A plant that makes plastic air filter housings closes each one with six thread-forming screws, driven by hand. Torque varies, screws get missed and wrists suffer. It needs an enclosed dual-station automatic screw fastening machine that one standing operator can load from the front.

The housing has a 216 x 356 mm flange, hangs 146 mm below it and rises about 100 mm above it. The screws are 4 x 14 mm with 7 mm heads, in two rows 198 mm apart. Driver bits have the standard 6.35 mm hexagon shank.

The maker is a small machine builder. No single piece may need tooling above US$3,000, and two fitters assemble each machine with hand tools.

| Subject | Target or limit |
|---|---|
| Volume | 60 a year |
| Space, with all projections | 1,500 wide, 1,400 deep, 2,050 mm high |
| Mass | 420 kg at most |
| Height of the housing's flange when loaded | 750 to 950 mm |
| Screw field at each station | 250 x 350 mm |
| Payload on each station's work plate | 10 kg |
| Driving torque | 1.1 N m |
| Push along the bit | 120 N |
| Screw position at the hole | within 0.5 mm |
| Six screws driven | within 15 s |
| Overlap | one station loaded while the other is fastened |
| Screw store | 4,000 |
| Operator leaning on the front controls | 300 N |
| Supply | 220 V single phase, 2.2 kW; air at 5 to 6 bar by 8 mm tube |
| Guarding | ISO 13855 and ISO 13857 |
| Materials and bought parts | US$9,000 a machine |

## Design

**What the screws and the hands ask**

Each screw needs 1.1 N m and a push of 120 N, over any point of a 250 x 350 field. The operator's hands go to the same housings, so the layout must keep the driver away from the loading place.

**Housings that travel under one driver**

Fixed nests under a three-axis gantry would bring the driver forward to the hands. I let each housing travel front to back on its own slide instead, and the driver moves only sideways and up and down.

The stations stand side by side. One behind the other, two 475 mm plates and room to move one plate length take 1,425 mm, over the depth limit before any wall or motor.

A driver for each station would add three servo axes and a feeder. I allow 0.6 s to move and 1.2 s to drive and return, so six screws take about 11 s. One driver is enough, and the cost aim decides for it.

**One slide design for four axes**

Both Y axes, X and Z use the same module: two size 15 rails and a 16 mm ball screw in a 114 mm aluminium channel. Strokes are 500, 800 and 150 mm. A 400 W servo drives each screw directly; a 20 mm lead gives X 800 mm/s at 2,400 rpm, and Y its 250 mm/s at 750.

- Thrust is 2π x 0.9 x 1.27 N m / 0.02 m = 359 N, or 1,074 N at peak. A loaded Y slide of about 22 kg needs 22 x 8 = 176 N to reach its 250 mm/s in 0.03 s. X carries about 14 kg and needs 112 N to reach 800 mm/s in 0.1 s. The rest covers screw, rotor and friction.
- A belt on a pulley of 120 mm circumference would give only 2π x 1.27 / 0.12 = 66 N from the same motor.
- Z has a 10 mm lead and gives 718 N against the 120 N push. Its motor has a spring brake, since the head would otherwise drop.

Paired angular contact bearings fix each screw at the motor end, and a ball bearing floats at the other. Urethane bumpers end each stroke. Whirling limits the X screw, 972 mm long with a root of about 13.5, to 15.1 x 10⁷ x 13.5 / 972² = 2,160 rpm, so X must slow to 700 mm/s.

**Holding the bit over its hole**

The bit stands 235 mm ahead of the beam's middle, so the push twists the beam. At midspan, 120 N x 235 mm on a 25 x 120 aluminium bar moves the bit's tip about 0.27 mm. A 20 mm bar would give about 0.5 mm and use up the whole target. Columns of 30 x 115 carry the beam.

Dowels place each module. On X and Y, one stands in a round hole and the other in a slot along their line. The slot takes up about 1 mm of pitch error while its flanks hold the angle.

**Driver and nose**

A fifth 400 W servo turns the bit at up to 3,000 rpm, with 1.27 N m rated. Its holder slides on a short rail, pushed by a 16 mm air cylinder: 201 mm² x 0.6 MPa = 121 N. Driving uses 76 of its 80 mm stroke. A blown screw hangs by its head in two sprung jaws until the bit pushes it through. Nose and jaws are 42CrMo4 alloy steel, whose hardening has yet to be specified.

**The nest**

Three acetal pillars hold the flange 158 mm above the plate, so the hanging case clears the plate by 12 mm. Two tapered pins locate it. Two lever clamps hold it, each with 4.4 N m at 5 bar, or 157 N at a pad 28 mm from the pivot. A post under each pad takes that force.

**An opening without a door**

A powered door would cost time at every load. A type 4 light curtain of 14 mm resolution costs none. It can't stand between the front posts: a plate at its loading place reaches 125 mm ahead of them. The bars therefore lie in the control ledge and the hood, and the field leans back 9 degrees. A polycarbonate pane on each post closes the way round its ends.

ISO 13855 asks for 2,000 mm/s times the stopping time. X needs 47 ms to react and about 95 ms to brake, so 284 mm; its nearest piece is about 348 mm behind the field. At X's 800 mm/s a loaded Y slide would need about 338 mm, but its end cap pinches at 190 mm. At 250 mm/s it needs 170 mm. No safe signal tells where a slide is, so slowing only the last 90 mm would rest on an unmonitored controller setting. Both Y drives therefore have safely limited speed, which holds the slides to 250 mm/s over their whole stroke.

**What goes under the table**

The electrics need a plate 510 mm high. Standing on the roof it would reach 2,095 mm, over the limit. It goes below the table with the bought feeder and air unit, and two partitions shut the 220 V bay off from the front doors. The table's top at 615 mm puts the flange at 860 mm.

The table is 9.53 mm aluminium, 35 kg. Steel would weigh 103 kg and take the pieces as detailed from about 370 to 438 kg, over the limit.

**Leads that move**

Each Y slide has a cable chain outboard of its fixture; a third lies on the beam. All bend at 48 mm radius. The feed tube bows from the nose to a clip on the X carriage, with slack for Z, then runs in a level loop that rolls with X.

**Sixty machines a year**

Sixty a year pays for no mould or press tool. Frames are sawn steel tube, welded and powder coated. Panels are laser-cut and folded. Plates are laser-cut, then reamed and tapped in jigs. Bearing blocks and carriages are milled. The exception is the module channel: 2.85 m a machine, 171 m a year, justifies one extrusion die, and only the rail seat and dowel slots need milling.

Motors, screws, rails, clamps, feeder, curtain and controls are bought.

**Assembly and service**

The base is welded, coated and wired first, then takes ledge and table. Modules are built aside and set on their dowels. The gantry follows, then the head, and the welded upper frame is lowered over it. How two fitters lift it a metre with hand tools isn't worked out yet. For a new bit, two M4 screws free the nose and one set screw frees the bit; the alignment stays.

**Check against the brief**

- Volume: met by processes that need only jigs and one extrusion die. The die isn't costed against the US$3,000 limit yet.
- Space: met in width, 1,350 over feet, plug and cord, and in height, 1,836. Depth is 1,261 as drawn but 1,427 once the field moves forward, a miss. Ending the slides' travel at the loading place brings it to 1,397; whether the last 3 mm suffice hangs on the measured stopping times.
- Mass: budgeted at 330 kg, though the pieces as detailed come to about 370. To be weighed.
- Flange height: met, 860 mm.
- Screw field: met in travel, 288 x 432 mm between limit sensors, but the two clamps cover a corner each. A housing with screws there needs a fixture plate with its clamps elsewhere.
- Payload: met, 176 N needed of 359.
- Torque: met, 1.27 N m.
- Push: met at 6 bar, with 121 N from the cylinder and about 25 from the driver's weight. At 5 bar, as the air is set, the two give about 125 N before friction and about 115 with a tenth of the cylinder's force lost: missed. A 20 mm bore, with 157 N, must replace it and be tested.
- Position: to be tested. Beam twist alone takes 0.27 of the 0.5 mm. The locating pins' play adds 0.15, and that of slides, bit and jaws must be summed.
- Six screws: about 11 s, to be tested. The longest Y step between screws, 130 mm, takes 130 / 250 + 0.03 = 0.55 s of the 0.6 allowed.
- Overlap: missed in part. No wall divides the stations, so fastening pauses while a hand is in the field. Only handling outside it overlaps. Full overlap takes that wall, a curtain for each station, moving guards before the driver and a feed tube laid out of their way; will the buyer accept the pause instead?
- Store: met, 5,000.
- Leaning: to be tested. With the load 50 mm ahead of the cabinet, the ledge's most loaded screws take about 190 N each, and its top an estimated 83 MPa. At the front edge, 135 mm out, those screws take about 510 N; the top's stress there must be worked out.
- Supply: met at 2.2 kW, which is all that the 10 A inlet allows, with 8 mm air fittings. The 24 V supply is tight, at 4.8 of 5 A, so its derating by heat must be checked.
- Guarding: missed at two places. A fixture's front edge and the front clamp with its air fittings come within 36 to 68 mm of the field, under the 100 mm minimum, and go to the risk assessment. A slide can run 30 mm further to its bumpers, which leaves 6 mm. Ledge, hood and side panes must bring the field (170 - 6) / cos 9° = 166 mm forward, or 136 mm with the travel shortened, and need a new sum on the ledge's strength. The housing then lies as much further from the operator, whose reach must be tried. The Y drives' safely limited speed holds both slides to the 250 mm/s behind this sum, but stopping times must be measured. ISO 13857 asks 80 mm behind the 10 mm gaps at the field's ends, which have 125; other gaps aren't checked yet.
- Cost: not costed. The single driver, shared module and plain sheet and tube serve it.

With its air dumped, the driver sinks under its own weight. The bit cylinder needs a rod lock that grips when the air goes, and room for it on the head. That need is missed. The lock's size, the cylinder's new place above it and the lock's air line have to be worked out; the conduit from the X carriage already holds seven leads.

The wall for full overlap, the field's new place and the rod lock aren't in the model that follows, nor are the shorter Y travel, the wider cylinder and the slower X. I won't release it before all but the wall are changed.

design.py (build123d, millimetres) builds the pieces and their assembly, and ends with product, the parts list, where each made piece names the folder of its shop programs. Its other words: bodies: what moves as one, the first standing still; joins: how the copies of a body hold; joints: a tree, each at 0 in the pose drawn; stops: copies that meet at the end of a range; couples: gears, screws, belts and cables; springs: their two ends; cables: drawn only; order: each copy with the way it comes from, and how far; show: about six seconds of the product at work; carries: the load of its use; yearly: how many are made in a year; spec: the ratings, loads, sizes and flows of such a product; drives: what moves each axis; tools: tool points with their payload; tolerances: datums, sizes and fits that matter, by piece. Part 1 of 5:

FILE: design.py
"""Enclosed dual-station automatic screw fastening machine: two Y slides under one driver on an X-Z gantry."""
import math
from collections import defaultdict
from typing import NamedTuple

from build123d import *


RIGHT, LEFT, BACK, FRONT, UP, DOWN = (1, 0, 0), (-1, 0, 0), (0, 1, 0), (0, -1, 0), (0, 0, 1), (0, 0, -1)
BOTH, CUT, ZERO = (-1, 1), Mode.SUBTRACT, (0, 0, 0)

# Stock and metric fasteners
THIN, COVER, SHEET, STRIP, PAD, LUG, PLATE, SLAB = 1.21, 1.52, 1.9, 3.04, 4.76, 6.35, 9.53, 12.7
PITCH = {3: 0.5, 4: 0.7, 5: 0.8, 6: 1, 8: 1.25, 16: 2}
CLEAR = {3: 3.4, 4: 4.5, 5: 5.5, 6: 6.6, 8: 9}
CAP_HEAD = {3: 5.5, 4: 7, 5: 8.5, 6: 10, 8: 13}
BUTTON_HEAD = {3: 5.7, 4: 7.6, 5: 9.5, 6: 10.5}
CAP_KEY = {3: 2.5, 4: 3, 5: 4, 6: 5, 8: 6}
LOW_KEY = {3: 2, 4: 2.5, 5: 3, 6: 4, 8: 5}
LEAD_IN = 0.5  # chamfer at the mouth of a seat and the end of a shaft
DOWEL_FIT, DOWEL_SLIP = 0.02, 0.07  # dowel holes are reamed so much under on the pressed side, and over on the slip side
DOWEL_SLOT = 2  # of two dowels far apart, one stands in a slot along their line, so much longer than the dowel is thick
RIVET_NUT = {4: (6, 8.7, 4.5), 5: (7, 10, 5.5)}  # hole, length as set, thread; the flush head is 2 wider than the hole
CLINCH_NUT = {4: (5.4, 7.9, 2), 5: (6.4, 8.7, 2), 6: (8.7, 11, 4)}  # hole, body, height
WASHER = {5: (5.3, 10, 1), 6: (6.4, 12, 1.6)}  # ISO 7089
LARGE_WASHER = (5.3, 15, 1)  # ISO 7093
FLOAT = 2  # extra on holes that take up the weldment's tolerance

# Cabinet
WIDTH, DEPTH = 1250, 1100
TUBE, TUBE_WALL, TUBE_R = 40, 3, 4
HALF = WIDTH / 2
INNER, LEG_X = HALF - TUBE, HALF - TUBE / 2
FRAME_Z, FRAME_TOP, APRON = 82, 605, 100
SILL_Z, TABLE_Z = FRAME_Z + TUBE, FRAME_TOP + PLATE
LOW_RAIL_Z, TOP_RAIL_Z, CABINET_Z = FRAME_Z + TUBE / 2, FRAME_TOP - TUBE / 2, (FRAME_Z + FRAME_TOP) / 2
RAIL_HOLES = (-400, 0, 400)  # for M5 rivet nuts along every long rail; where unused they vent the tube
BEARER_Y = 790  # cross rail under the gantry
FOOT_PLATE, FOOT_D, FOOT_HEX_Z = 118, 92, 42
WALL_X = HALF - 1.5  # the side walls stand back from the frame
VENT_YS, VENT_Z, VENT_D, FAN_PITCH = (165, 935), 212, 126, 105
INLET_AT, BREAKER_AT, AIR_AT = (932, 479), (803, 479), ((792, 305), (882, 305))  # y, z on the right wall
DUMP_AT, DUMP_PITCH, MANIFOLD_AT, MANIFOLD_PITCH = (709, 298), 46, (708, 240), 110
REGULATOR_AT, REGULATOR_H, REGULATOR_PITCH = (360, 160), 170, 46  # on a stand behind the right front door, with room for a cup under its bowl
PARTITION_X, PARTITION_Y = 410, (DEPTH + TUBE) / 2 - TUBE_R - SHEET  # two sheets beside the backplate shut the 220 V bay off from the front doors
PASS_X, PASS_ZS = 460, (170, 308, 520)  # their grommets
FEEDER_AT, FEEDER_EARS = (-420, 285), [(x * 138, y * 140) for x in BOTH for y in BOTH]
FLOOR_DEPTH = (DEPTH - 3 * TUBE) / 2
FLOOR_Y, FLOOR_Z = TUBE + FLOOR_DEPTH / 2, FRAME_Z + TUBE_R

# Control ledge
LEDGE, LEDGE_Z, LEDGE_TOP, LEDGE_SLOPE, CORNER_R = 135, 519, 612.6, 12, 50
LUG_XS, LUG_ZS = (-550, -240, 240, 550), (535, 574)
START_XS, RED_XS, STOP_X, BUTTON_Y = (-385, 385), (-112, 0, 112), 510, -92
LEDGE_WIRE = (440, 555)  # x, z of the wire hole in the apron

# Upper frame and hood
POST_Y, POST_DEPTH, POST_LENGTH = 190, 50, 964
POST_Z = TABLE_Z + PAD
EAVES_Z = POST_Z + POST_LENGTH
ROOF_Z, ROOF_Y = EAVES_Z + THIN, POST_Y + 10
POST_YS = (POST_Y + POST_DEPTH / 2, DEPTH - POST_DEPTH / 2)
POST_BOLTS = ((31, 12), (47, 12))  # inward from the post's middle, both ways
HOOD_Y, HOOD_Z, SOFFIT_Z = 75, 1292, 1296
ROOF_BAR_YS = (600, 735)  # two more lengths of the rear brace carry the roof on both sides of the Z motor's path
PANEL_W, PANEL_H, PANEL_Z, SCREEN_W, SCREEN_H = 290, 154, 1437, 247, 119
LIGHT_AT, LIGHT_D, LIGHT_STEM, LIGHT_BASE, LIGHT_TIER = (-496, 114), 56, 71, 120, 42
BRACE_Z, REAR_BRACE_Y, REAR_BRACE_Z, BRACE_WALL, BRACE_R = 987, 1067, 1003, 2.5, 3

# Light curtain: its bars lie sunk in ledge and hood, and its field leans back so that it passes ahead of the fixtures
CURTAIN_L, CURTAIN_W, CURTAIN_H, CURTAIN_LEAN = 1140, 15, 24, 9
CURTAIN_BOLTS, CURTAIN_THREAD = [(x, 0) for x in (-520, -200, 200, 520)], 8
CURTAIN_PLUG_X, CURTAIN_PLUG_D, CURTAIN_PLUG_L, CURTAIN_PLUG_HOLE = 390, 10, 10, 10.4  # the barrel of its keyed M8 socket (IEC 61076-2-104) locates each bar
LEDGE_SLOT_L, LEDGE_SLOT_W, LEDGE_SLOT_Y, SOFFIT_NOTCH = CURTAIN_L + 3, 19, -19, 22
ACCESS_D, ACCESS_Y = 22, -33  # in the ledge's bottom, in line with the emitter's screws
TROUGH_W, TROUGH_H = 34, 21
LEAN = Rot(-CURTAIN_LEAN, 0, 0)
TROUGH_LIP, TROUGH_HEEL = (-TROUGH_W / 2, TROUGH_H - SHEET), (TROUGH_W / 2, -SHEET)  # the lip carries the slotted sheet, the heel lies on the wall
LIP_AT, HEEL_AT = ((LEAN * Pos(0, *corner)).position for corner in (TROUGH_LIP, TROUGH_HEEL))
EMITTER_Y = -LUG - HEEL_AT.Y
EMITTER_Z = LEDGE_TOP + (EMITTER_Y + LIP_AT.Y) * math.tan(math.radians(LEDGE_SLOPE)) - LIP_AT.Z
RECEIVER_Y, RECEIVER_Z = HOOD_Y + THIN + HEEL_AT.Y, SOFFIT_Z + THIN + LIP_AT.Z

# A clear guard on each front post shuts the way round the field; its toe stands in the ledge
GUARD_T, GUARD_R, GUARD_BACK, GUARD_GAP, GUARD_PITCH = 5, 4, POST_YS[0] + 16, 8, 190
GUARD_ZS = [(TABLE_Z + HOOD_Z) / 2 + (k - 1.5) * GUARD_PITCH for k in range(4)]
GUARD_TOE_W, GUARD_TOE_Z, GUARD_KNEE_Z, GUARD_SLOT = 14, 605.5, 680, GUARD_T + 3


class Door(NamedTuple):
    width: float
    height: float
    hinges: tuple  # heights from the door's middle
    pull: float  # from the free edge


FRONT_DOOR, SIDE_DOOR, REAR_DOOR = Door(559, 377, (-115, 115), 70), Door(804, 920, (-390, 0, 390), 84), Door(579, 920, (-390, 0, 390), 67)
DOOR_GAP, DOOR_DEPTH, LOW_DOOR_Z, TALL_DOOR_Z = 3, 18, 313.5, 1080
HINGE_T, HINGE_HOLE_X, HINGE_HOLE_Y = 5, 14, 11
PLUG_D, PLUG_X, PLUG_PITCH = 5, 26, 160  # plug weld holes in the flanges of a door's stiffener
HINGE_IN_FRAME = HINGE_HOLE_X - DOOR_GAP / 2  # from the edge of the opening
CATCH_IN, CATCH_PITCH, CATCH_Z, SIDE_CATCH_Y, REAR_CATCH_X = 29, 32, 440, 285, 40
SWITCH_AT, MAGNET_IN, MAGNET_HOLES = 110, 10.5, ((-11, 0), (11, 0))  # a tall door's safety switch, from its free edge and its face

# Slide modules: x along the module from its idle end, y across, z up from its seat
MODULE_W, MODULE_H, MODULE_FLOOR, MODULE_WALL, AXIS_H = 114, 68, 8, 3, 31
BLOCK_W, BLOCK_H, END_BLOCK, MOTOR_BLOCK, MOTOR_FLANGE = 107, 62, 12, 76, 18
RAIL_Y, RAIL_H, RAIL_SINK, RAIL_PITCH, GUIDE_H, GUIDE_L, GUIDE_HOLES = 36, 12.5, 5.3, 60, 24, 40, 26  # size 15 low profile rail
RAIL_W, GUIDE_W = 15, 34
CARRIAGE_Z = MODULE_FLOOR + GUIDE_H
CARRIAGE_W, WING, SHOULDER, KEEL_W, KEEL_Z, HUMP_Z = 144, 11, 14, 37, 12, 51
SHOULDER_Y = (CARRIAGE_W - SHOULDER) / 2
KEEL_SIDES = (-KEEL_W / 2, RAIL_Y - GUIDE_W / 2)  # the guide blocks of one rail lie against the keel, the others find their place
DATUM_Y, DATUM_H, TONGUE_PLAY = RAIL_Y + RAIL_W / 2, 2, 0.08  # one milled channel lines up both rails and the tongues of both bearing blocks
TONGUE_Y, TONGUE_TOP = DATUM_Y - TONGUE_PLAY / 2, MODULE_FLOOR + DATUM_H + 0.5
FLANK_PLACE = 0.02  # plus or minus, on each flank of channel and tongue
SHORT_BUMPER, LONG_BUMPER, BUMPER_D = 10, 20, 16  # a pair takes 9 J within 5 and 7 mm; the nut's screws stand 12.75 off the carriage
BUMPERS = [(s * RAIL_Y, 39.5) for s in BOTH]
HOME_STEP, SENSOR_GAP = 15, 1.5  # from a limit sensor to the home sensor, and under the carriage's wing
NUT_D, NUT_L, NUT_FLANGE, NUT_PCD = 28, 40, 10, 38  # DIN 69051 flange nut of a 16 mm ball screw
SERVO, SERVO_PILOT, SERVO_PCD, SERVO_SHAFT, SERVO_L, BRAKE_SERVO_L = 60, 50, 70, 14, 92, 120  # 60 mm servo flange
BEARING_LIP, BEARING_W, RETAINER_PCD, RETAINER_T, SPACER_L = 2, 8, 36, 4, 5
BALL_BEARING_D, ANGULAR_BEARING_D, BEARING_SEAT = 26, 28, BEARING_LIP + 2 * BEARING_W  # 6000 and 7001 bearings
SEAT_FACE = BEARING_SEAT - 0.6  # the outer rings of the narrowest pair still stand proud, so that the retainer clamps them
PILOT_DEPTH, COUPLING_ROOM, COUPLING_WINDOW = 4, 44, (43, 42, 30, 7)  # the window's x, length, width and radius
NUT_SEAT, SCREW_WAY = NUT_D + 0.1, 18
NUT_JOURNAL, DRIVE_END = 30, 41  # from the ball screw's shoulder; 3 stay free between its end and the motor's shaft
CAP_HOLES = [(y * 47, z) for y in BOTH for z in (15, 42)]
END_BLOCK_BOLTS = [(7, s * y) for s in BOTH for y in (21, 36)]  # four M5 bear a stop from full speed on the bumpers
COVER_LIP_Z, COVER_HOLE_Y, SEAT_HOLE_Y, FLOOR_HOLE_Y = 45, 34, 21, 36
SEAT_DOWEL, SEAT_DOWEL_L = 6, 16  # two under each module and each column


class Module(NamedTuple):
    stroke: float
    carriage: float  # length
    lead: float
    pose: float  # travel from the idle end, as drawn
    seats: tuple  # where the base is screwed down
    overhang: tuple = (0, 0)  # of the cover, past the idle end and the motor's face
    lifts: bool = False  # it stands upright, has a brake and finds its home at the top

    @property
    def first(self):
        return END_BLOCK + SHORT_BUMPER + self.carriage / 2

    @property
    def middle(self):
        return self.first + self.pose

    @property
    def block(self):
        return self.first + self.stroke + self.carriage / 2 + LONG_BUMPER

    @property
    def rail(self):
        return self.block - END_BLOCK - 2

    @property
    def rail_middle(self):
        return (self.block + END_BLOCK) / 2

    @property
    def sensors(self):
        """Limit, home, limit. Each limit lies one turn of the screw before its bumpers; X, the fastest, stops from full speed within 0.8 of that."""
        near, far = END_BLOCK + SHORT_BUMPER + self.lead, self.block - LONG_BUMPER - self.lead
        return near, far - HOME_STEP if self.lifts else near + HOME_STEP, far

    @property
    def dowels(self):
        return [(self.seats[0] + 20, SEAT_HOLE_Y), (self.seats[-1] - 20, SEAT_HOLE_Y)]

    @property
    def cover_holes(self):
        return [(x, y * COVER_HOLE_Y, BLOCK_H + COVER) for x in (END_BLOCK / 2, self.block + 9) for y in BOTH]


X_AXIS = Module(800, 140, 20, 400, (70, 220, 370, 600, 750, 900), (8, 70))
Y_AXIS = Module(500, 140, 20, 30, (22, 230, 430, 630))
Z_AXIS = Module(150, 82, 10, 130, (140, 264), lifts=True)
SLIDE_X, SLIDE_Y = 230, 186

# Gantry
COLUMN_X, COLUMN_W, COLUMN_Y, COLUMN_D = 553, 30, 720, 115
BEAM_Y, BEAM_T, BEAM_Z, BEAM_H = 780, 25, 1365, 120
COLUMN_Z = TABLE_Z + SLAB
STEP_GAP = 3  # the right column is cut back so far from the X carriage, which passes over it as the bumpers give
STEP_Y, STEP_Z = BEAM_Y - CARRIAGE_Z + STEP_GAP - COLUMN_Y, BEAM_Z - CARRIAGE_W / 2 - STEP_GAP - COLUMN_Z
BEAM_BOLTS, COLUMN_BOLTS = (-40, 40), (24, COLUMN_D / 2, COLUMN_D - 24)
COLUMN_FOOT_BOLTS = [(x * 13, y) for x in BOTH for y in (-17, COLUMN_D + 17)]
COLUMN_DOWELS = [(34, y) for y in (-17, COLUMN_D + 17)]
GUSSET_W, GUSSET_H, GUSSET_T, GUSSET_Y = 32, 84, 20, 12
X_IDLE_END, Z_IDLE_END = 560, 1105
X_CARRIAGE = X_IDLE_END - X_AXIS.middle
ADAPTER_Y = BEAM_Y - MODULE_H - PLATE
HEAD_Y, HEAD_Z = ADAPTER_Y - MODULE_H - SLAB, Z_IDLE_END + Z_AXIS.middle  # front of the head plate, middle of its carriage
JUNCTION_Y, JUNCTION_Z, STRAP_Z, STRAP_PITCH = 775, 1185, 1205, 84

# Head
HOLDER_W, HOLDER_D, HOLDER_H, HOLDER_Z, HOLDER_BACK = 74, 72, 73, 1192, 40
WINDOW_W, WINDOW_H, WINDOW_R, WINDOW_Z, HOLDER_WALL, SHAFT_WAY = 40, 44, 8.5, 42, 11, 22
BIT_Y = HEAD_Y - GUIDE_H - HOLDER_BACK
BIT_STROKE, BIT_L, BIT_SEAT, CHUCK_L = 80, 140, 11, 28
CHUCK_D, CHUCK_MOUTH, CHUCK_HEX, HEX_L, CHIP_ROOM, JOURNAL_D, JOURNAL_L = 14, 7.5, 6.4, 10, 3, 10.004, 39  # the journal is ground to k5
BIT_GROOVE, BIT_GROOVE_D = 9.5, 4.8  # of an ISO 1173 E 6.3 shank, from its end
SET_SCREW_Z = -BIT_SEAT - BIT_GROOVE
SPINDLE_SEAT = BALL_BEARING_D - 0.02  # N7 for two 6000 bearings
ROD_D, ROD_WAY, ROD_THREAD, COLLAR_D, COLLAR_T = 12, 18, 14, 30, 8
HEAD_RAIL, HEAD_RAIL_Z = 160, 1194
HEAD_DOWEL, HEAD_DOWEL_L, HOLDER_LIP = 4, 12, 2  # the rail lies against two dowels, the holder's lip against the guide block
RAIL_DOWELS = [(-(RAIL_W + HEAD_DOWEL) / 2, HEAD_RAIL_Z + s * 70) for s in BOTH]
CYLINDER_X, CYLINDER_Y, CYLINDER_Z, CYLINDER_BLOCK_H = 70, 22, 1255, 50  # y from the bit
CYLINDER_BOLTS, LUG_BOLTS, LUG_T = (-12, -38), ((28, 14), (28, 30)), 16
NOSE_Z, NOSE_H, NOSE_HOLDER_T, NOSE_BOLTS = 1062, 46, 12, ((2, -10.5), (2, 10.5))
HEEL_T, HEEL_H, HEEL_BOLTS, HEEL_DOWELS = 10, 32, ((-8, 6), (8, 6)), ((-8, 24), (8, 24))  # the nose holder's foot on the head plate
HEEL_POSITION = 0.02  # zone of its dowel holes, which each piece has reamed in one holding
BUSH_BORE, BUSH_D, BUSH_L, BUSH_SEAT, BUSH_SLIP = 6.05, 10, 16, 6, 0.03  # the bit's bush is also the nose's spigot
FEED_Z, FEED_ANGLE, FEED_FACE, FEED_BORE, FEED_PIPE = -32, 45, 28, 8, 45  # for 4 x 14 thread-forming screws with 7 mm heads
PIPE_D, PIPE_SEAT, PIPE_DEPTH, INLET_BORE = 10, 10.1, 10, FEED_BORE - 0.2
PIPE_BORE = INLET_BORE - 0.2  # the way widens at each step from the 10 x 7.5 tube on
SOCKET_D, SOCKET_L, SOCKET_THREAD, SOCKET_PITCH, FEED_TUBE = 14, 16, 10, 1, 10  # M14 x 1 for the collet nut
TUBE_SEAT, TUBE_DEPTH, FUNNEL_D, FUNNEL_L = FEED_TUBE + 0.1, 12, 8.4, 1.5  # the tube butts on a shoulder, where a funnel takes the screw over
NOSE_W, NOSE_T, NOSE_WEB, JAW_SLOT, JAW_SLOT_Z, JAW_SLOT_R = 30, 20, 7, 10, -13, 3.5  # the slots' floors lie NOSE_WEB from the bit
JAW_PIN, JAW_PIN_Y, JAW_PIN_Z, JAW_SPRING_Y, JAW_SPRING_Z, JAW_THROAT, JAW_TIP, JAW_T = 3, 10.5, -40, 13, -23, -80, -93, 9.6
JAW_BORE = 25.4 * 5 / 16  # the size of a ball mill
JAW_MOUTH, JAW_RAMP = 4.2, 30  # the groove keeps its radius as it rises, so a screw's head bears on the middle of the ramp
JAW_RISE = (JAW_BORE - JAW_MOUTH) / 2
JAW_WAY = [(0, 0, 4 - NOSE_H), (0, 0, JAW_THROAT), (0, -JAW_RISE, JAW_THROAT - JAW_RISE / math.tan(math.radians(JAW_RAMP))), (0, -JAW_RISE, JAW_TIP - 3)]
SPRING_D, SPRING_WIRE, SPRING_COILS, SPRING_FREE, SPRING_FITTED, SPRING_SEAT = 4, 0.6, 6, 9.5, 7.5, 4.5  # 11 N shut and 17 N open
MAST_BOLTS, MAST_CLIP_Z = (30, 55), 204  # above the holder's underside
SHELF_Z, SHELF_REACH, SHELF_W = 1520, 140, 88  # the lead bracket on the Z module
SHELF_Y, SHELF_HOLES = ADAPTER_Y - BLOCK_H - COVER, ((-12, -90), (12, -90), (0, -118))  # motor leads, air tubes, feed tube

# Fixtures: x from the plate's middle, y as in the machine
FIXTURE_XS, FIXTURE_W, FIXTURE_YS, SLIDE_PLATE_W, SLIDE_PLATE_BACK = (-198, 236), 336, (65, 540), 296, 510
SLIDE_PLATE_Z = TABLE_Z + MODULE_H
FIXTURE_Z = SLIDE_PLATE_Z + 2 * PLATE
FIXTURE_DOWEL = 8
FIXTURE_BOLTS, FIXTURE_DOWELS = ((-136, 150), (120, 85), (-136, 470), (136, 440)), ((-136, 330), (95, 100))  # the first dowel has the slot
SUPPORT_W, SUPPORT_H, SUPPORT_T, SUPPORT_RIB = 70, 158, 20, 45
CAP_Z, CAP_T, RIB_T, RIB_R, RIB_SLOPE, RIB_HOLE_Z = SUPPORT_H - 14, SUPPORT_T + 4, 12, 5, 26, 111
SUPPORTS = ((0, 117, 0), (-123, 235, -90), (30, 484, 180))  # x, y, turn
WORK_PIN, PINNED = (0, -10), SUPPORTS[::2]  # the front and rear supports locate the housing
SUPPORT_BOLTS = ((-24, -10), (24, -10))
SIDE_BLOCK_AT, SIDE_BLOCK_BOLTS, SIDE_BLOCK_CHAMFER = (66, 197), ((0, -40), (0, 40)), 2
CLAMPS = ((-102, 97, 0), (112, 499, 135))  # x, y, turn
CLAMP_LEG_H, CLAMP_H, CLAMP_PITCH, CLAMP_PIVOT, CLAMP_REACH = 100, 50, 30, (12, 74), 40
CLAMP_OPEN = 90  # the open levers stand 5 and more clear of the housing's way
TOE_Y, TOE_H, TOE_BOLT_Y = 31, 7, 26
REST_D, REST_THREAD = 12, 12  # a post under each clamp's pad
LANE_X, LANE_YS = 155, (129, 330, 450)  # the clamps' leads lie in clips on the plate, round the foot of the housing
CLAMP_CLIPS = (([], [(80, LANE_YS[2], 180), (-80, LANE_YS[2], 180), (-LANE_X, LANE_YS[1], -90)]),
               ([(-20, LANE_YS[0], 0), (100, LANE_YS[0], 0)], [(LANE_X, LANE_YS[1], -90)]))  # x, y, turn, for the front and rear clamp of each station
FLANGE_T = 5
CHAIN_W, CHAIN_H, CHAIN_R, CHAIN_X = 22, 26, 48, 196
CHAIN_WALL, CHAIN_BAR, CHAIN_BEND_LINKS, CHAIN_PIVOT = 2, 10, 8, 23  # the first pivot lies so far from the bracket's end
CHAIN_BEND_Y, CHAIN_RUNS, X_CHAIN_RUNS = 125, (510, 60), (440, 248)  # lower and upper run
X_CHAIN_END, X_CHAIN_Y = 110, BEAM_Y + BEAM_T / 2
CONDUIT_HOLE, HOOD_HOLE, GANTRY_HOLE, FEED_HOLE = (-330, 1036), (550, 1015), (-548, 660), (-552, 905)  # in the table
MOTOR_HOLES, STATION_HOLES = [(s * SLIDE_X + 100, 1000) for s in BOTH], [(x + s * CHAIN_X, CHAIN_BEND_Y + CHAIN_RUNS[0] + 55) for x, s in zip(FIXTURE_XS, BOTH)]
CABINET_EARTH, POST_EARTH = (460, 940), (44, -10)  # in floor and table; in a post's foot
CLIP_H, CONDUIT_D, CONDUIT_CLIP_X, CONDUIT_EYE = 8.5, 22, 365, (19, 12.7)
CLIP_T, LEAD_BUNDLE, LEAD_EYE, TUBE_EYE = 3, 12, (15, 7.7), (14, 6.7)  # P-clips: where the eye lies from the screw
GROMMETS = [CONDUIT_HOLE, HOOD_HOLE, GANTRY_HOLE, FEED_HOLE, *MOTOR_HOLES, *STATION_HOLES]

# Backplate, seen from behind the machine
BACKPLATE_W, BACKPLATE_H = 860, 510
DRIVE_XS, DRIVE_Y, DIN_Y, DIN_L = (-160, -80, 0, 80, 160), 110, -110, 760
DRIVE_SOCKETS = BUS, STO, ENCODER, MOTOR, CONTROL, SUPPLY = 65, 40, 15, -10, -35, -60
DUCT_YS = POWER_DUCT, SIGNAL_DUCT = -15, -200  # 220 V runs above the rail, 24 V and signals below it and up both sides
DUCT_W, DUCT_H, SLOT_PITCH, SIDE_DUCT_X = 34, 50, 12, 400
SIDE_DUCT_L = DUCT_W - 2 * SIGNAL_DUCT
RAIL_SIZES = {"Terminal row": (110, 56, 48), "Signal row": (110, 68, 62), "Contactor": (45, 78, 86), "Power supply": (40, 124, 114), "Safety relay": (45, 100, 115), "Controller": (170, 90, 84)}
FILTER_AT, BOARD_AT, EARTH_AT = (-320, 110), (310, 110), (-255, 70)
DIN_HOLES, DUCT_HOLES = (-335, 0, 335), [(s * 340, y) for s in BOTH for y in DUCT_YS] + [(a * SIDE_DUCT_X, b * 170) for a in BOTH for b in BOTH]
BOARD_W, BOARD_H, BOARD_T = 110, 70, 1.6
BOARD_TERMINALS = [(x, -27) for x in (-33, -11, 11, 33)]  # supply, PLC, safety relay, terminal row
BOARD_HOLES = [(x * (BOARD_W / 2 - 5), y * (BOARD_H / 2 - 5)) for x in BOTH for y in BOTH]


# ---------------------------------------------------------------- features

def block(x0, x1, y0, y1, z0, z1, mode=Mode.ADD):
    with Locations(((x0 + x1) / 2, (y0 + y1) / 2, (z0 + z1) / 2)):
        Box(abs(x1 - x0), abs(y1 - y0), abs(z1 - z0), mode=mode)


def facing(point, along):
    return Plane(origin=point, z_dir=along).location


def frame(origin, x_dir, z_dir):
    return Plane(origin=origin, x_dir=x_dir, z_dir=z_dir).location


def rounds(points, along, d, length, mode=Mode.ADD):
    with Locations(*[facing(p, along) for p in points]):
        Cylinder(d / 2, length, align=(Align.CENTER, Align.CENTER, Align.MIN), mode=mode)


def drill(points, along, d, depth):
    rounds(points, along, d, depth, CUT)


def tap(points, along, m, depth):
    """Blind tapped holes, drilled three pitches deeper than the thread."""
    drill(points, along, m, depth)
    drill(points, along, round(m - PITCH[m], 1), depth + 3 * PITCH[m])


def countersink(points, along, m, depth):
    """Seats for ISO 10642 heads."""
    drill(points, along, CLEAR[m], depth)
    with Locations(*[facing(p, along) for p in points]):
        Cone(1.12 * m, m / 2, 0.62 * m, align=(Align.CENTER, Align.CENTER, Align.MIN), mode=CUT)


def rivet_holes(points, along, m, wall=TUBE_WALL):
    """Countersunk holes for flush rivet nuts."""
    d = RIVET_NUT[m][0]
    drill(points, along, d, wall)
    with Locations(*[facing(p, along) for p in points]):
        Cone(d / 2 + 1, d / 2, 1, align=(Align.CENTER, Align.CENTER, Align.MIN), mode=CUT)


def dowel_slot(at, other, d, depth):
    """A slot up from z = 0 that points at the other dowel; only its flanks locate."""
    with BuildSketch(Plane(origin=at, x_dir=Vector(other) - Vector(at), z_dir=UP)) as outline:
        SlotOverall(d + DOWEL_SLOT, d + DOWEL_SLIP)
    extrude(outline.sketch, depth, mode=CUT)


def prism(plane, corners, amount, mode=Mode.ADD):
    """Extrudes an outline; a corner's third number is its radius."""
    with BuildSketch(plane) as outline:
        with BuildLine():
            Polyline(*[c[:2] for c in corners], close=True)
        make_face()
        for c in corners:
            if len(c) > 2:
                fillet(outline.vertices().sort_by_distance((c[0], c[1], 0))[0], c[2])
    extrude(outline.sketch, amount, dir=plane.z_dir, mode=mode)


def pad(plane, w, h, r, amount, at=((0, 0),), mode=Mode.ADD):
    """Extrudes rectangles with round corners."""
    with BuildSketch(plane) as outline:
        with Locations(*at):
            RectangleRounded(w, h, r) if r else Rectangle(w, h)
    extrude(outline.sketch, amount, dir=plane.z_dir, mode=mode)


def hexagon(across, z0, z1, mode=Mode.ADD):
    with BuildSketch(Plane.XY.offset(z0)) as outline:
        RegularPolygon(across / 2, 6, major_radius=False)
    extrude(outline.sketch, z1 - z0, mode=mode)


def turned(profile, mode=Mode.ADD):
    """Revolves (radius, z) points about z."""
    with BuildSketch(Plane.XZ) as outline:
        with BuildLine():
            Polyline(*profile, close=True)
        make_face()
    revolve(outline.sketch, Axis.Z, mode=mode)


def ring(bore, outside, z0, z1, mode=Mode.ADD):
    turned([(bore / 2, z0), (outside / 2, z0), (outside / 2, z1), (bore / 2, z1)], mode)


def tube(plane, w, h, length, wall=TUBE_WALL, r=TUBE_R):
    """Rectangular steel tube, centred on the plane."""
    pad(plane.offset(-length / 2), w, h, r, length)
    pad(plane.offset(-length / 2), w - 2 * wall, h - 2 * wall, r - wall, length, mode=CUT)


def folded(plane, line, t, r, amount):
    """A strip of thickness t lying left of a line of folds, with inside radius r."""
    points = [Vector(p) for p in line]
    ways = [(b - a).normalized() for a, b in zip(points, points[1:])]
    lefts = [Vector(-w.Y, w.X) * t for w in ways]
    near, far = [line[0]], [tuple(points[0] + lefts[0])[:2]]
    for k in range(1, len(line) - 1):
        turns_left = ways[k - 1].cross(ways[k]).Z > 0
        near.append((*line[k], r + t if turns_left else r))
        mitre = (lefts[k - 1] + lefts[k]) / (1 + ways[k - 1].dot(ways[k]))
        far.append((*tuple(points[k] + mitre)[:2], r if turns_left else r + t))
    prism(plane, [*near, line[-1], tuple(points[-1] + lefts[-1])[:2], *far[::-1]], amount)


def on_circle(diameter):
    """Four holes on the diagonals of a bolt circle."""
    return [(a * diameter / math.sqrt(8), b * diameter / math.sqrt(8)) for a in BOTH for b in BOTH]


def square(pitch):
    return [(a * pitch / 2, b * pitch / 2) for a in BOTH for b in BOTH]


def level(points, z):
    return [(x, y, z) for x, y in points]


def rail_holes(length):
    count = int((length - 20) // RAIL_PITCH)
    return [(k - count / 2) * RAIL_PITCH for k in range(count + 1)]


def hinge_heights(door, middle):
    return [middle + h + s * HINGE_HOLE_Y for h in door.hinges for s in BOTH]


def stand(x, y, turn, z=0):
    return Pos(x, y, z) * Rot(0, 0, turn)


def spread(places, points):
    """The x and y of a hole pattern under each of some (x, y, turn) places."""
    return [tuple((stand(*place) * Pos(*p)).position)[:2] for place in places for p in points]


# Hole patterns that two pieces share
RAIL_ROWS = [(x, z - CABINET_Z) for x in RAIL_HOLES for z in (LOW_RAIL_Z, TOP_RAIL_Z)]
TABLE_SCREWS = [(s * LEG_X, DEPTH / 2 + y) for s in BOTH for y in RAIL_HOLES] + [(x, BEARER_Y) for x in RAIL_HOLES]
ROOF_SCREWS = [(x, y) for x in RAIL_HOLES for y in (POST_Y + TUBE / 2, DEPTH - TUBE / 2)]
POST_SCREWS = [(s * (LEG_X - x), y0 + way * y) for s in BOTH for y0, way in zip(POST_YS, (1, -1)) for x, y in POST_BOLTS]
GANTRY_SCREWS = [(s * COLUMN_X + x, COLUMN_Y + y) for s in BOTH for x, y in COLUMN_FOOT_BOLTS]
GANTRY_DOWELS = [(s * (COLUMN_X + x), COLUMN_Y + y) for s in BOTH for x, y in COLUMN_DOWELS]
TABLE_CATCHES = [(s * HALF, SIDE_CATCH_Y, s * 90) for s in BOTH] + [(s * REAR_CATCH_X, DEPTH, 180) for s in BOTH]
TABLE_SWITCHES = [(s * HALF, POST_Y + POST_DEPTH + DOOR_GAP + SWITCH_AT, s * 90) for s in BOTH] + [(s * (DOOR_GAP + SWITCH_AT), DEPTH, 180) for s in BOTH]
CATCH_HOLES = [(s * CATCH_PITCH / 2, CATCH_IN) for s in BOTH]
CHAIN_XS = [x + s * CHAIN_X for x, s in zip(FIXTURE_XS, BOTH)]
CHAIN_HOLES = [(s * 6, -8) for s in BOTH]  # across the chain, and back from its end
WALL_SCREWS = [(at[0] + s * pitch / 2, at[1]) for at, pitch in ((DUMP_AT, DUMP_PITCH), (MANIFOLD_AT, MANIFOLD_PITCH)) for s in BOTH]
FAN_STUDS = [(y + a, VENT_Z + b) for y in VENT_YS for a, b in square(FAN_PITCH)]
X_BRACKET_SCREWS = [(X_CHAIN_END - 20, BEAM_Z + z) for z in (15, 40)]
BRACE_SCREW_YS, BRACE_SCREW_ZS = (COLUMN_Y - 20, COLUMN_Y - 36), (BRACE_Z - 8, BRACE_Z + 8)
BRACE_LENGTH = COLUMN_Y - 4 - POST_Y - POST_DEPTH
BRACE_Y = POST_Y + POST_DEPTH + BRACE_LENGTH / 2
CHAIN_ARM_Y, CHAIN_ARM_HOLES = CHAIN_BEND_Y + CHAIN_RUNS[1] - 8, [(CHAIN_X - 39, s * 7) for s in BOTH]
MOTOR_BLOCK_BOLTS = [(x, y * FLOOR_HOLE_Y) for x in (12, 46) for y in BOTH]


def shoulder_holes(length):
    return [(a * (length / 2 - 14), b * SHOULDER_Y) for a in BOTH for b in BOTH]


def guide_places(length):
    return [(a * (length - GUIDE_L - 1) / 2, b * RAIL_Y) for a in BOTH for b in BOTH]


# ---------------------------------------------------------------- cabinet

def front_leg(side):
    with BuildPart() as leg:
        tube(Plane.XY, TUBE, TUBE, FRAME_TOP - FRAME_Z)
        rivet_holes([(side * (HINGE_IN_FRAME - TUBE / 2), -TUBE / 2, z) for z in hinge_heights(FRONT_DOOR, LOW_DOOR_Z - CABINET_Z)], BACK, 5)
    return leg.part


def make_front_leg_left():
    return front_leg(-1)


def make_front_leg_right():
    return front_leg(1)


def make_rear_leg():
    with BuildPart() as leg:
        tube(Plane.XY, TUBE, TUBE, FRAME_TOP - FRAME_Z)
    return leg.part


def long_rail(length):
    with BuildPart() as rail:
        tube(Plane.YZ, TUBE, TUBE, length)
        rivet_holes([(x, 0, TUBE / 2) for x in RAIL_HOLES], DOWN, 5)
    return rail.part


def make_cross_rail():
    return long_rail(2 * INNER)


def make_side_rail():
    return long_rail(DEPTH - 2 * TUBE)


def make_apron_rail():
    middle = FRAME_TOP - APRON / 2
    with BuildPart() as rail:
        tube(Plane.YZ, TUBE, APRON, 2 * INNER)
        bolts = [(x, 0, z - middle) for x in LUG_XS for z in LUG_ZS]
        drill(bolts, FRONT, CLEAR[6], TUBE)
        drill(bolts, BACK, 14, TUBE)  # the heads pass the inner wall
        drill([(LEDGE_WIRE[0], -TUBE / 2, LEDGE_WIRE[1] - middle)], BACK, 20, TUBE)
    return rail.part


def make_centre_post():
    with BuildPart() as post:
        tube(Plane.XY, TUBE, TUBE, FRAME_TOP - APRON - SILL_Z)
        for s in BOTH:
            rivet_holes([(s * TUBE / 2, y - TUBE / 2, CATCH_Z - LOW_DOOR_Z + z) for z, y in CATCH_HOLES], (-s, 0, 0), 4)
    return post.part


def make_foot_plate():
    a, b = -TUBE / 2, FOOT_PLATE - TUBE / 2
    with BuildPart() as plate:
        prism(Plane.XY, [(a, a, TUBE_R), (b, a, 2), (b, -a, 2), (-a, b, 2), (a, b, 2)], PLATE)
        drill([ZERO], UP, 16, PLATE)  # M16
    return plate.part


def floor_sheet(holes, m):
    with BuildPart() as sheet:
        pad(Plane.XY, 2 * INNER, FLOOR_DEPTH, 2, SHEET)
        drill(level(holes, 0), UP, CLINCH_NUT[m][0], SHEET)
    return sheet.part


def make_front_floor():
    return floor_sheet([(FEEDER_AT[0] + x, FEEDER_AT[1] - FLOOR_Y + y) for x, y in FEEDER_EARS], 6)


def make_rear_floor():
    return floor_sheet([(CABINET_EARTH[0], CABINET_EARTH[1] + FLOOR_Y - DEPTH)], 4)


def side_wall(fitted):
    """x runs back along the cabinet and y up, both from the wall's middle."""
    def here(points):
        return [(y - DEPTH / 2, z - CABINET_Z) for y, z in points]
    with BuildPart() as wall:
        pad(Plane.XY, DEPTH - 2 * TUBE, FRAME_TOP - FRAME_Z - 2 * TUBE, 2, SHEET)
        drill(level(here((y, VENT_Z) for y in VENT_YS), 0), UP, VENT_D - 20, SHEET)
        if fitted:
            drill(level(here(FAN_STUDS), 0), UP, 4, SHEET)
            drill(level(here(WALL_SCREWS), 0), UP, CLEAR[5], SHEET)
            drill(level(here(AIR_AT), 0), UP, 16.4, SHEET)
            pad(Plane.XY, 28, 20, 1, SHEET, here([INLET_AT]), CUT)  # IEC 60320 C14 snap-in inlet
            pad(Plane.XY, 36, 46, 1, SHEET, here([BREAKER_AT]), CUT)
    return wall.part


def make_side_wall_left():
    return side_wall(False)


def make_side_wall_right():
    return side_wall(True)


def make_vent_disc():
    pitch = 9
    grid = [((i + j % 2 / 2) * pitch, j * pitch * math.sin(math.radians(60))) for i in range(-6, 7) for j in range(-7, 8)]
    with BuildPart() as disc:
        rounds([ZERO], UP, VENT_D, THIN)
        drill(level([p for p in grid if math.hypot(*p) < VENT_D / 2 - 14], 0), UP, 5.5, THIN)
    return disc.part


def make_rear_cover():
    with BuildPart() as cover:
        pad(Plane.XY, 2 * INNER + 30, BACKPLATE_H, 5, THIN)
        drill(level(RAIL_ROWS, 0), UP, CLEAR[5], THIN)
    return cover.part


def make_partition():
    """x runs outward from the machine's middle, y up from the cabinet's."""
    wall = WALL_X - SHEET
    with BuildPart() as sheet:
        pad(Plane.XY.offset(-SHEET / 2), wall - PARTITION_X, FRAME_TOP - FRAME_Z - 2 * TUBE, 2, SHEET, [((wall + PARTITION_X) / 2, 0)])
        drill([(PASS_X, z - CABINET_Z, -SHEET / 2) for z in PASS_ZS], UP, 36, SHEET)
    return sheet.part


def make_regulator_stand():
    with BuildPart() as angle:
        folded(Plane.YZ.offset(-36), [(0, REGULATOR_H + 40), (0, 0), (70, 0)], STRIP, STRIP, 72)
        drill([(s * REGULATOR_PITCH / 2, 0, REGULATOR_H) for s in BOTH], BACK, CLEAR[5], STRIP)
    return angle.part


def backplate_screws():
    return ([(x, DRIVE_Y + s * 86) for x in DRIVE_XS for s in BOTH], [(FILTER_AT[0], FILTER_AT[1] + s * 52) for s in BOTH],
            [(x, DIN_Y) for x in DIN_HOLES], DUCT_HOLES)


def make_backplate():
    with BuildPart() as plate:
        pad(Plane.XY, BACKPLATE_W, BACKPLATE_H, 5, SHEET)
        drill(level(RAIL_ROWS, 0), UP, CLEAR[5], SHEET)
        drill(level(sum(backplate_screws(), [EARTH_AT]), 0), UP, CLINCH_NUT[4][0], SHEET)
        drill([(BOARD_AT[0] + x, BOARD_AT[1] + y, 0) for x, y in BOARD_HOLES], UP, 4.2, SHEET)
    return plate.part


def make_interface_board():
    with BuildPart() as board:
        pad(Plane.XY, BOARD_W, BOARD_H, 0, BOARD_T)
        drill(level(BOARD_HOLES, 0), UP, 3.2, BOARD_T)
    return board.part


def make_table():
    """Origin under the middle of the front edge."""
    with BuildPart() as table:
        pad(Plane.XY, WIDTH, DEPTH, TUBE_R, PLATE, [(0, DEPTH / 2)])
        drill(level(GROMMETS, PLATE), DOWN, 36, PLATE)
        countersink(level(TABLE_SCREWS, PLATE), DOWN, 5, PLATE)
        drill(level(GANTRY_SCREWS, PLATE), DOWN, CLEAR[8], PLATE)
        seats = [(a * SLIDE_X + b * SEAT_HOLE_Y, SLIDE_Y + y) for a in BOTH for b in BOTH for y in Y_AXIS.seats]
        drill(level(seats + POST_SCREWS, PLATE), DOWN, 6, PLATE)
        dowels = [(s * SLIDE_X - x, SLIDE_Y + y) for s in BOTH for y, x in Y_AXIS.dowels]
        drill(level(dowels + GANTRY_DOWELS, PLATE), DOWN, SEAT_DOWEL - DOWEL_FIT, PLATE)
        chains = [(x + a, CHAIN_BEND_Y + CHAIN_RUNS[0] + b) for x in CHAIN_XS for a, b in CHAIN_HOLES]
        drill(level(chains + spread(TABLE_CATCHES + TABLE_SWITCHES, CATCH_HOLES) + [CABINET_EARTH], PLATE), DOWN, 4, PLATE)
    return table.part


# ---------------------------------------------------------------- ledge and hood

def wrap(depth, height):
    """The front and both rounded sides of the ledge or hood, open toward y = 0."""
    folded(Plane.XY, [(-HALF, 0), (-HALF, -depth), (HALF, -depth), (HALF, 0)], THIN, CORNER_R - THIN, height)


def rounded_lid(depth, inset, t, back=0):
    x, y, r = HALF - inset, inset - depth, CORNER_R - inset
    prism(Plane.XY, [(-x, back), (-x, y, r), (x, y, r), (x, back)], t)


def make_ledge_skirt():
    height = LEDGE_TOP - LEDGE_Z
    with BuildPart() as skirt:
        wrap(LEDGE, height + 1)
        split(bisect_by=Plane(Pos(0, 0, height) * Rot(LEDGE_SLOPE, 0, 0)), keep=Keep.BOTTOM)
    return skirt.part


def make_ledge_top():
    with BuildPart() as top:
        rounded_lid(LEDGE / math.cos(math.radians(LEDGE_SLOPE)), 0, SHEET)
        drill([(x, BUTTON_Y, 0) for x in START_XS + RED_XS], UP, 19.2, SHEET)
        drill([(STOP_X, BUTTON_Y, 0)], UP, 22.3, SHEET)  # IEC 60947-5-1 panel hole
        pad(Plane.XY, LEDGE_SLOT_L, LEDGE_SLOT_W, 1, SHEET, [(0, LEDGE_SLOT_Y)], CUT)
        pad(Plane.XY, GUARD_SLOT, LEDGE_SLOT_W, 1, SHEET, [(s * (INNER - GUARD_T / 2), LEDGE_SLOT_Y) for s in BOTH], CUT)
    return top.part


def make_ledge_bottom():
    with BuildPart() as bottom:
        rounded_lid(LEDGE, THIN, SHEET)
        drill([(x, ACCESS_Y, 0) for x, _ in CURTAIN_BOLTS], UP, ACCESS_D, SHEET)
    return bottom.part


def make_ledge_back():  # carries the top along its rear edge; the windows reach the buttons
    height = LEDGE_TOP - LUG * math.tan(math.radians(LEDGE_SLOPE)) - LEDGE_Z - SHEET
    with BuildPart() as plate:
        pad(Plane.XY, 2 * (HALF - THIN), height, 1, LUG, [(0, height / 2)])
        for a, b in zip(LUG_XS, LUG_XS[1:]):
            pad(Plane.XY, b - a - 30, 55, 6, LUG, [((a + b) / 2, 37.5)], CUT)
        drill([(x, z - LEDGE_Z - SHEET, 0) for x in LUG_XS for z in LUG_ZS], UP, 6, LUG)
    return plate.part

def make_hood_front():
    with BuildPart() as hood:
        wrap(POST_Y - HOOD_Y, ROOF_Z - HOOD_Z)
        pad(Plane.XZ.offset(POST_Y - HOOD_Y - THIN), PANEL_W - 14, PANEL_H - 14, 2, THIN, [(0, PANEL_Z - HOOD_Z)], CUT)
    return hood.part


def make_hood_top():
    with BuildPart() as top:
        rounded_lid(POST_Y - HOOD_Y, THIN, THIN, ROOF_Y - POST_Y - 0.5)
        drill([(LIGHT_AT[0], LIGHT_AT[1] - POST_Y, 0)], UP, 22.3, THIN)
    return top.part


def make_light_pad():  # stiffens the hood under the stack light
    with BuildPart() as doubler:
        pad(Plane.XY, 120, 108, 4, STRIP, [(0, 19)])
        drill([ZERO], UP, 24, STRIP)
    return doubler.part


def make_hood_soffit():
    with BuildPart() as soffit:
        rounded_lid(POST_Y - HOOD_Y, THIN, THIN)
        pad(Plane.XY, LEDGE_SLOT_L, 2 * SOFFIT_NOTCH, 1, THIN, [(0, HOOD_Y + THIN - POST_Y)], CUT)
    return soffit.part


def make_curtain_trough():
    """Origin under the middle of its bar, which looks along z; the leg at +y stands plumb on the ledge's back or the hood's front."""
    wall_leg = Vector(TROUGH_HEEL) + Vector(0, TROUGH_H).rotate(Axis.Z, CURTAIN_LEAN)
    with BuildPart() as trough:
        folded(Plane.YZ.offset(-CURTAIN_L / 2), [TROUGH_LIP, (-TROUGH_W / 2, -SHEET), TROUGH_HEEL, (wall_leg.X, wall_leg.Y)], SHEET, SHEET, CURTAIN_L)
        pad(Plane.XY, CLEAR[4] + 2 * FLOAT, CLEAR[4], 2, -SHEET, CURTAIN_BOLTS, CUT)  # slots, for the scatter of so long a bar
        drill([(CURTAIN_PLUG_X, 0, 0)], DOWN, CURTAIN_PLUG_HOLE, SHEET)
    return trough.part


def make_roof():
    with BuildPart() as roof:
        pad(Plane.XY, WIDTH, DEPTH - ROOF_Y, TUBE_R, THIN, [(0, (DEPTH - ROOF_Y) / 2)])
        drill([(x, y - ROOF_Y, 0) for x, y in ROOF_SCREWS], UP, CLEAR[5], THIN)
    return roof.part


# ---------------------------------------------------------------- upper frame and doors

def make_post_foot():
    with BuildPart() as foot:
        pad(Plane.XY, 76, POST_DEPTH, TUBE_R, PAD, [(38 - TUBE / 2, 0)])
        drill(level(POST_BOLTS, 0), UP, 6 + FLOAT, PAD)
        drill([(*POST_EARTH, 0)], UP, 4, PAD)
    return foot.part


def make_front_post():
    with BuildPart() as post:
        tube(Plane.XY, TUBE, POST_DEPTH, POST_LENGTH)
        rivet_holes([(-TUBE / 2, 0, z - POST_Z - POST_LENGTH / 2) for z in GUARD_ZS], RIGHT, 5)
    return post.part


def make_side_guard():
    """x runs back and y up, as in the machine. The front edge stays just behind the field, so that the pane mirrors no beam."""
    def edge(z):
        return EMITTER_Y + CURTAIN_W / 2 + (z - EMITTER_Z) * math.tan(math.radians(CURTAIN_LEAN)), z
    low, high = TABLE_Z + GUARD_GAP, HOOD_Z - GUARD_GAP
    front, rear = (LEDGE_SLOT_Y + s * GUARD_TOE_W / 2 for s in BOTH)
    corners = [(front, GUARD_TOE_Z), (rear, GUARD_TOE_Z), (rear, low), (GUARD_BACK, low), (GUARD_BACK, high), edge(high), edge(GUARD_KNEE_Z), (front, low + GUARD_TOE_W)]
    with BuildPart() as pane:
        prism(Plane.XY, [(*corner, GUARD_R) for corner in corners], GUARD_T)
        drill([(POST_YS[0], z, 0) for z in GUARD_ZS], UP, 5 + FLOAT, GUARD_T)
    return pane.part


def rear_post(side):
    heights = hinge_heights(SIDE_DOOR, TALL_DOOR_Z - POST_Z - POST_LENGTH / 2)
    with BuildPart() as post:
        tube(Plane.XY, TUBE, POST_DEPTH, POST_LENGTH)
        rivet_holes([(side * TUBE / 2, HINGE_IN_FRAME - POST_DEPTH / 2, z) for z in heights], (-side, 0, 0), 5)
        rivet_holes([(side * (HINGE_IN_FRAME - TUBE / 2), POST_DEPTH / 2, z) for z in heights], FRONT, 5)
    return post.part


def make_rear_post_left():
    return rear_post(-1)


def make_rear_post_right():
    return rear_post(1)


def make_eaves_rail():
    with BuildPart() as rail:
        tube(Plane.YZ, TUBE, TUBE, DEPTH - POST_Y - 2 * POST_DEPTH)
    return rail.part


def make_side_brace():
    with BuildPart() as brace:
        tube(Plane.XZ, 20, 30, BRACE_LENGTH, BRACE_WALL, BRACE_R)
        rivet_holes([(-10, y - BRACE_Y, 0) for y in BRACE_SCREW_YS], RIGHT, 5, BRACE_WALL)
    return brace.part


def make_rear_brace():
    with BuildPart() as brace:
        tube(Plane.YZ, 20, 30, 2 * INNER, BRACE_WALL, BRACE_R)
    return brace.part


def make_brace_angle():
    """Ties a side brace to its gantry column; origin at the outside corner."""
    with BuildPart() as angle:
        folded(Plane.XY.offset(-16), [(0, -46), (0, 0), (-44, 0)], STRIP, STRIP, 32)
        drill([(0, y - COLUMN_Y, 0) for y in BRACE_SCREW_YS], LEFT, 5 + FLOAT, STRIP)
        drill([(COLUMN_X - INNER, 0, z - BRACE_Z) for z in BRACE_SCREW_ZS], FRONT, 5 + FLOAT, STRIP)
    return angle.part


def door_pan(door):
    """The face lies on z = 0 with the hinge edge at x = 0; four flanges fold inward, with open corners."""
    w, h, relief = door.width, door.height / 2, 3.5
    with BuildPart() as pan:
        folded(Plane.XZ.offset(relief - h), [(w, -DOOR_DEPTH), (w, 0), (0, 0), (0, -DOOR_DEPTH)], THIN, 1.5, 2 * (h - relief))
        folded(Plane.YZ.offset(relief), [(h, -DOOR_DEPTH), (h, 0), (-h, 0), (-h, -DOOR_DEPTH)], THIN, 1.5, w - 2 * relief)
        drill([(HINGE_IN_FRAME, y, 0) for y in hinge_heights(door, 0)], DOWN, CLINCH_NUT[5][0], THIN)
        pad(Plane.XY, 38.6, 88.6, 2, -THIN, [(w - door.pull, 0)], CUT)
        if door is not FRONT_DOOR:  # in both flanges, for either hand
            for s in BOTH:
                drill([(w - SWITCH_AT + x, s * h, -MAGNET_IN) for x, _ in MAGNET_HOLES], (0, -s, 0), CLEAR[4], THIN)
    return pan.part


def make_front_door():
    return door_pan(FRONT_DOOR)


def make_side_door():
    return door_pan(SIDE_DOOR)


def make_rear_door():
    return door_pan(REAR_DOOR)


def make_door_stiffener():
    with BuildPart() as hat:
        folded(Plane.XZ.offset(-430), [(32, 0), (17, 0), (17, -13), (-17, -13), (-17, 0), (-32, 0)], THIN, 1.5, 860)
        drill([(s * PLUG_X, k * PLUG_PITCH, THIN) for s in BOTH for k in range(-2, 3)], DOWN, PLUG_D, 2 * THIN)
    return hat.part


# ---------------------------------------------------------------- slide modules

def base_section(stock=0):
    w, inside, floor, step = MODULE_W / 2, MODULE_W / 2 - MODULE_WALL, MODULE_FLOOR + stock, MODULE_FLOOR + DATUM_H
    half = [(w, 0), (w, 17), (w - 1, 18), (w - 1, 21), (w, 22), (w, AXIS_H), (inside, AXIS_H), (inside, step), (DATUM_Y - stock, step), (DATUM_Y - stock, floor), (floor + 5, floor), (10, 5)]
    return half + [(-y, z) for y, z in half[::-1]]


def module_base(axis, slotted=True):
    near, far = axis.dowels
    with BuildPart() as base:
        prism(Plane.YZ, base_section(), axis.block + MOTOR_BLOCK - MOTOR_FLANGE)
        drill([(axis.rail_middle + x, s * RAIL_Y, MODULE_FLOOR) for x in rail_holes(axis.rail) for s in BOTH], DOWN, 4, MODULE_FLOOR)
        drill([(x, s * SEAT_HOLE_Y, MODULE_FLOOR) for x in axis.seats for s in BOTH], DOWN, CLEAR[6], MODULE_FLOOR)
        drill(level([near] if slotted else [near, far], MODULE_FLOOR), DOWN, SEAT_DOWEL + DOWEL_SLIP, MODULE_FLOOR)
        if slotted:
            dowel_slot(far, near, SEAT_DOWEL, MODULE_FLOOR)
        countersink(level(END_BLOCK_BOLTS, 0), UP, 5, MODULE_FLOOR)
        countersink([(axis.block + x, y, 0) for x, y in MOTOR_BLOCK_BOLTS], UP, 5, MODULE_FLOOR)
        tap([(x, -MODULE_W / 2, MODULE_FLOOR / 2) for x in axis.sensors], BACK, 3, 7)
    return base.part


def make_x_base():
    return module_base(X_AXIS)


def make_y_base():
    return module_base(Y_AXIS)


def make_z_base():
    return module_base(Z_AXIS, slotted=False)  # its dowels stand close together


def module_cover(axis):
    w, top = MODULE_W / 2, BLOCK_H + COVER
    with BuildPart() as cover:
        folded(Plane.YZ.offset(-axis.overhang[0]), [(w, COVER_LIP_Z), (w, top), (-w, top), (-w, COVER_LIP_Z)], COVER, 1.6, axis.block + MOTOR_BLOCK + sum(axis.overhang))
        drill(axis.cover_holes, DOWN, CLEAR[4], COVER)
    return cover.part


def make_x_cover():
    return module_cover(X_AXIS)


def make_y_cover():
    return module_cover(Y_AXIS)


def make_z_cover():
    return module_cover(Z_AXIS)


def tongue(length):
    """Narrows the foot of a bearing block to the channel of the base."""
    for s in BOTH:
        block(0, length, s * TONGUE_Y, s * BLOCK_W, 0, TONGUE_TOP, CUT)


def make_end_block():
    with BuildPart() as end:
        block(0, END_BLOCK, -BLOCK_W / 2, BLOCK_W / 2, MODULE_FLOOR, BLOCK_H)
        drill([(END_BLOCK, 0, AXIS_H)], LEFT, BALL_BEARING_D, END_BLOCK)  # H7 for a floating 6000 bearing
        chamfer(end.edges().filter_by(GeomType.CIRCLE).sort_by(Axis.X)[0], LEAD_IN)
        tongue(END_BLOCK)
        drill([(0, y, z) for y, z in CAP_HOLES + BUMPERS], RIGHT, 4, END_BLOCK)
        tap(level(END_BLOCK_BOLTS, MODULE_FLOOR), UP, 5, 14)
        tap([(END_BLOCK / 2, s * COVER_HOLE_Y, BLOCK_H) for s in BOTH], DOWN, 4, 10)
    return end.part


def make_end_cap():
    with BuildPart() as cap:
        pad(Plane.XY, MODULE_W - 4, BLOCK_H - 1, 2, COVER, [(0, BLOCK_H / 2)])
        drill(level(CAP_HOLES, 0), UP, CLEAR[4], COVER)
    return cap.part


def make_motor_block():
    """Carries the fixed bearings and the motor in one bore; the window reaches the coupling and the lock nut's set screw."""
    with BuildPart() as housing:
        block(0, MOTOR_BLOCK, -BLOCK_W / 2, BLOCK_W / 2, 0, BLOCK_H)
        drill([(MOTOR_BLOCK, 0, AXIS_H)], LEFT, SERVO_PILOT, PILOT_DEPTH)
        chamfer(housing.edges().filter_by(GeomType.CIRCLE).sort_by(Axis.X)[-1], LEAD_IN)
        block(0, MOTOR_BLOCK - MOTOR_FLANGE, -BLOCK_W, BLOCK_W, 0, MODULE_FLOOR, CUT)
        tongue(MOTOR_BLOCK)
        drill([(MOTOR_BLOCK, 0, AXIS_H)], LEFT, COUPLING_ROOM, MOTOR_BLOCK - SEAT_FACE)
        drill([(BEARING_SEAT, 0, AXIS_H)], LEFT, ANGULAR_BEARING_D, 2 * BEARING_W)  # H7 for two 7001 bearings
        drill([(0, 0, AXIS_H)], RIGHT, 23, BEARING_LIP)
        pad(Plane.XY.offset(AXIS_H), *COUPLING_WINDOW[1:], BLOCK_H, [(COUPLING_WINDOW[0], 0)], CUT)
        retainer = [(0, y, AXIS_H + z) for y, z in on_circle(RETAINER_PCD)]
        drill(retainer, RIGHT, CLEAR[3], BEARING_SEAT / 2)
        drill(retainer, RIGHT, 3, BEARING_SEAT)  # M3, tapped through from the carriage's side
        tap([(MOTOR_BLOCK, y, AXIS_H + z) for y, z in on_circle(SERVO_PCD)], LEFT, 5, 11)
        tap(level(MOTOR_BLOCK_BOLTS, MODULE_FLOOR), UP, 5, 10)
        tap([(9, s * COVER_HOLE_Y, BLOCK_H) for s in BOTH], DOWN, 4, 10)
        tap([(0, y, z) for y, z in BUMPERS], RIGHT, 4, 10)
    return housing.part


def carriage(length):
    """The keel holds the ball nut between the guide blocks; the wings pass under the cover to two shoulders."""
    w, k = CARRIAGE_W / 2, KEEL_W / 2
    half = [(k, KEEL_Z), (k, CARRIAGE_Z), (w, CARRIAGE_Z), (w, MODULE_H), (w - SHOULDER, MODULE_H), (w - SHOULDER, CARRIAGE_Z + WING), (k, CARRIAGE_Z + WING), (k, HUMP_Z)]
    with BuildPart() as slider:
        prism(Plane.YZ.offset(-length / 2), half + [(-y, z) for y, z in half[::-1]], length)
        block(-length / 2, length / 2, *KEEL_SIDES, KEEL_Z, CARRIAGE_Z)
        drill([(length / 2, 0, AXIS_H)], LEFT, NUT_SEAT, NUT_L + 1)
        chamfer(slider.edges().filter_by(GeomType.CIRCLE).sort_by(Axis.X)[-1], LEAD_IN)
        drill([(length / 2, 0, AXIS_H)], LEFT, SCREW_WAY, length)
        tap([(length / 2, y, AXIS_H + z) for y, z in on_circle(NUT_PCD)], LEFT, 5, 12)
        drill([(x, y + s * GUIDE_HOLES / 2, CARRIAGE_Z) for x, y in guide_places(length) for s in BOTH], UP, CLEAR[4], WING)
        tap(level(shoulder_holes(length), MODULE_H), DOWN, 6, 15)
        drill([(0, s * SHOULDER_Y, MODULE_H) for s in BOTH], DOWN, 5 - DOWEL_FIT, 11)
    return slider.part


def make_long_carriage():
    return carriage(X_AXIS.carriage)


def make_short_carriage():
    return carriage(Z_AXIS.carriage)


def make_bearing_retainer():
    with BuildPart() as retainer:
        ring(23, 43, 0, RETAINER_T)
        drill(level(on_circle(RETAINER_PCD), 0), UP, CLEAR[3], RETAINER_T)
    return retainer.part


def make_bearing_spacer():
    with BuildPart() as spacer:
        ring(12.1, 16, 0, SPACER_L)
    return spacer.part
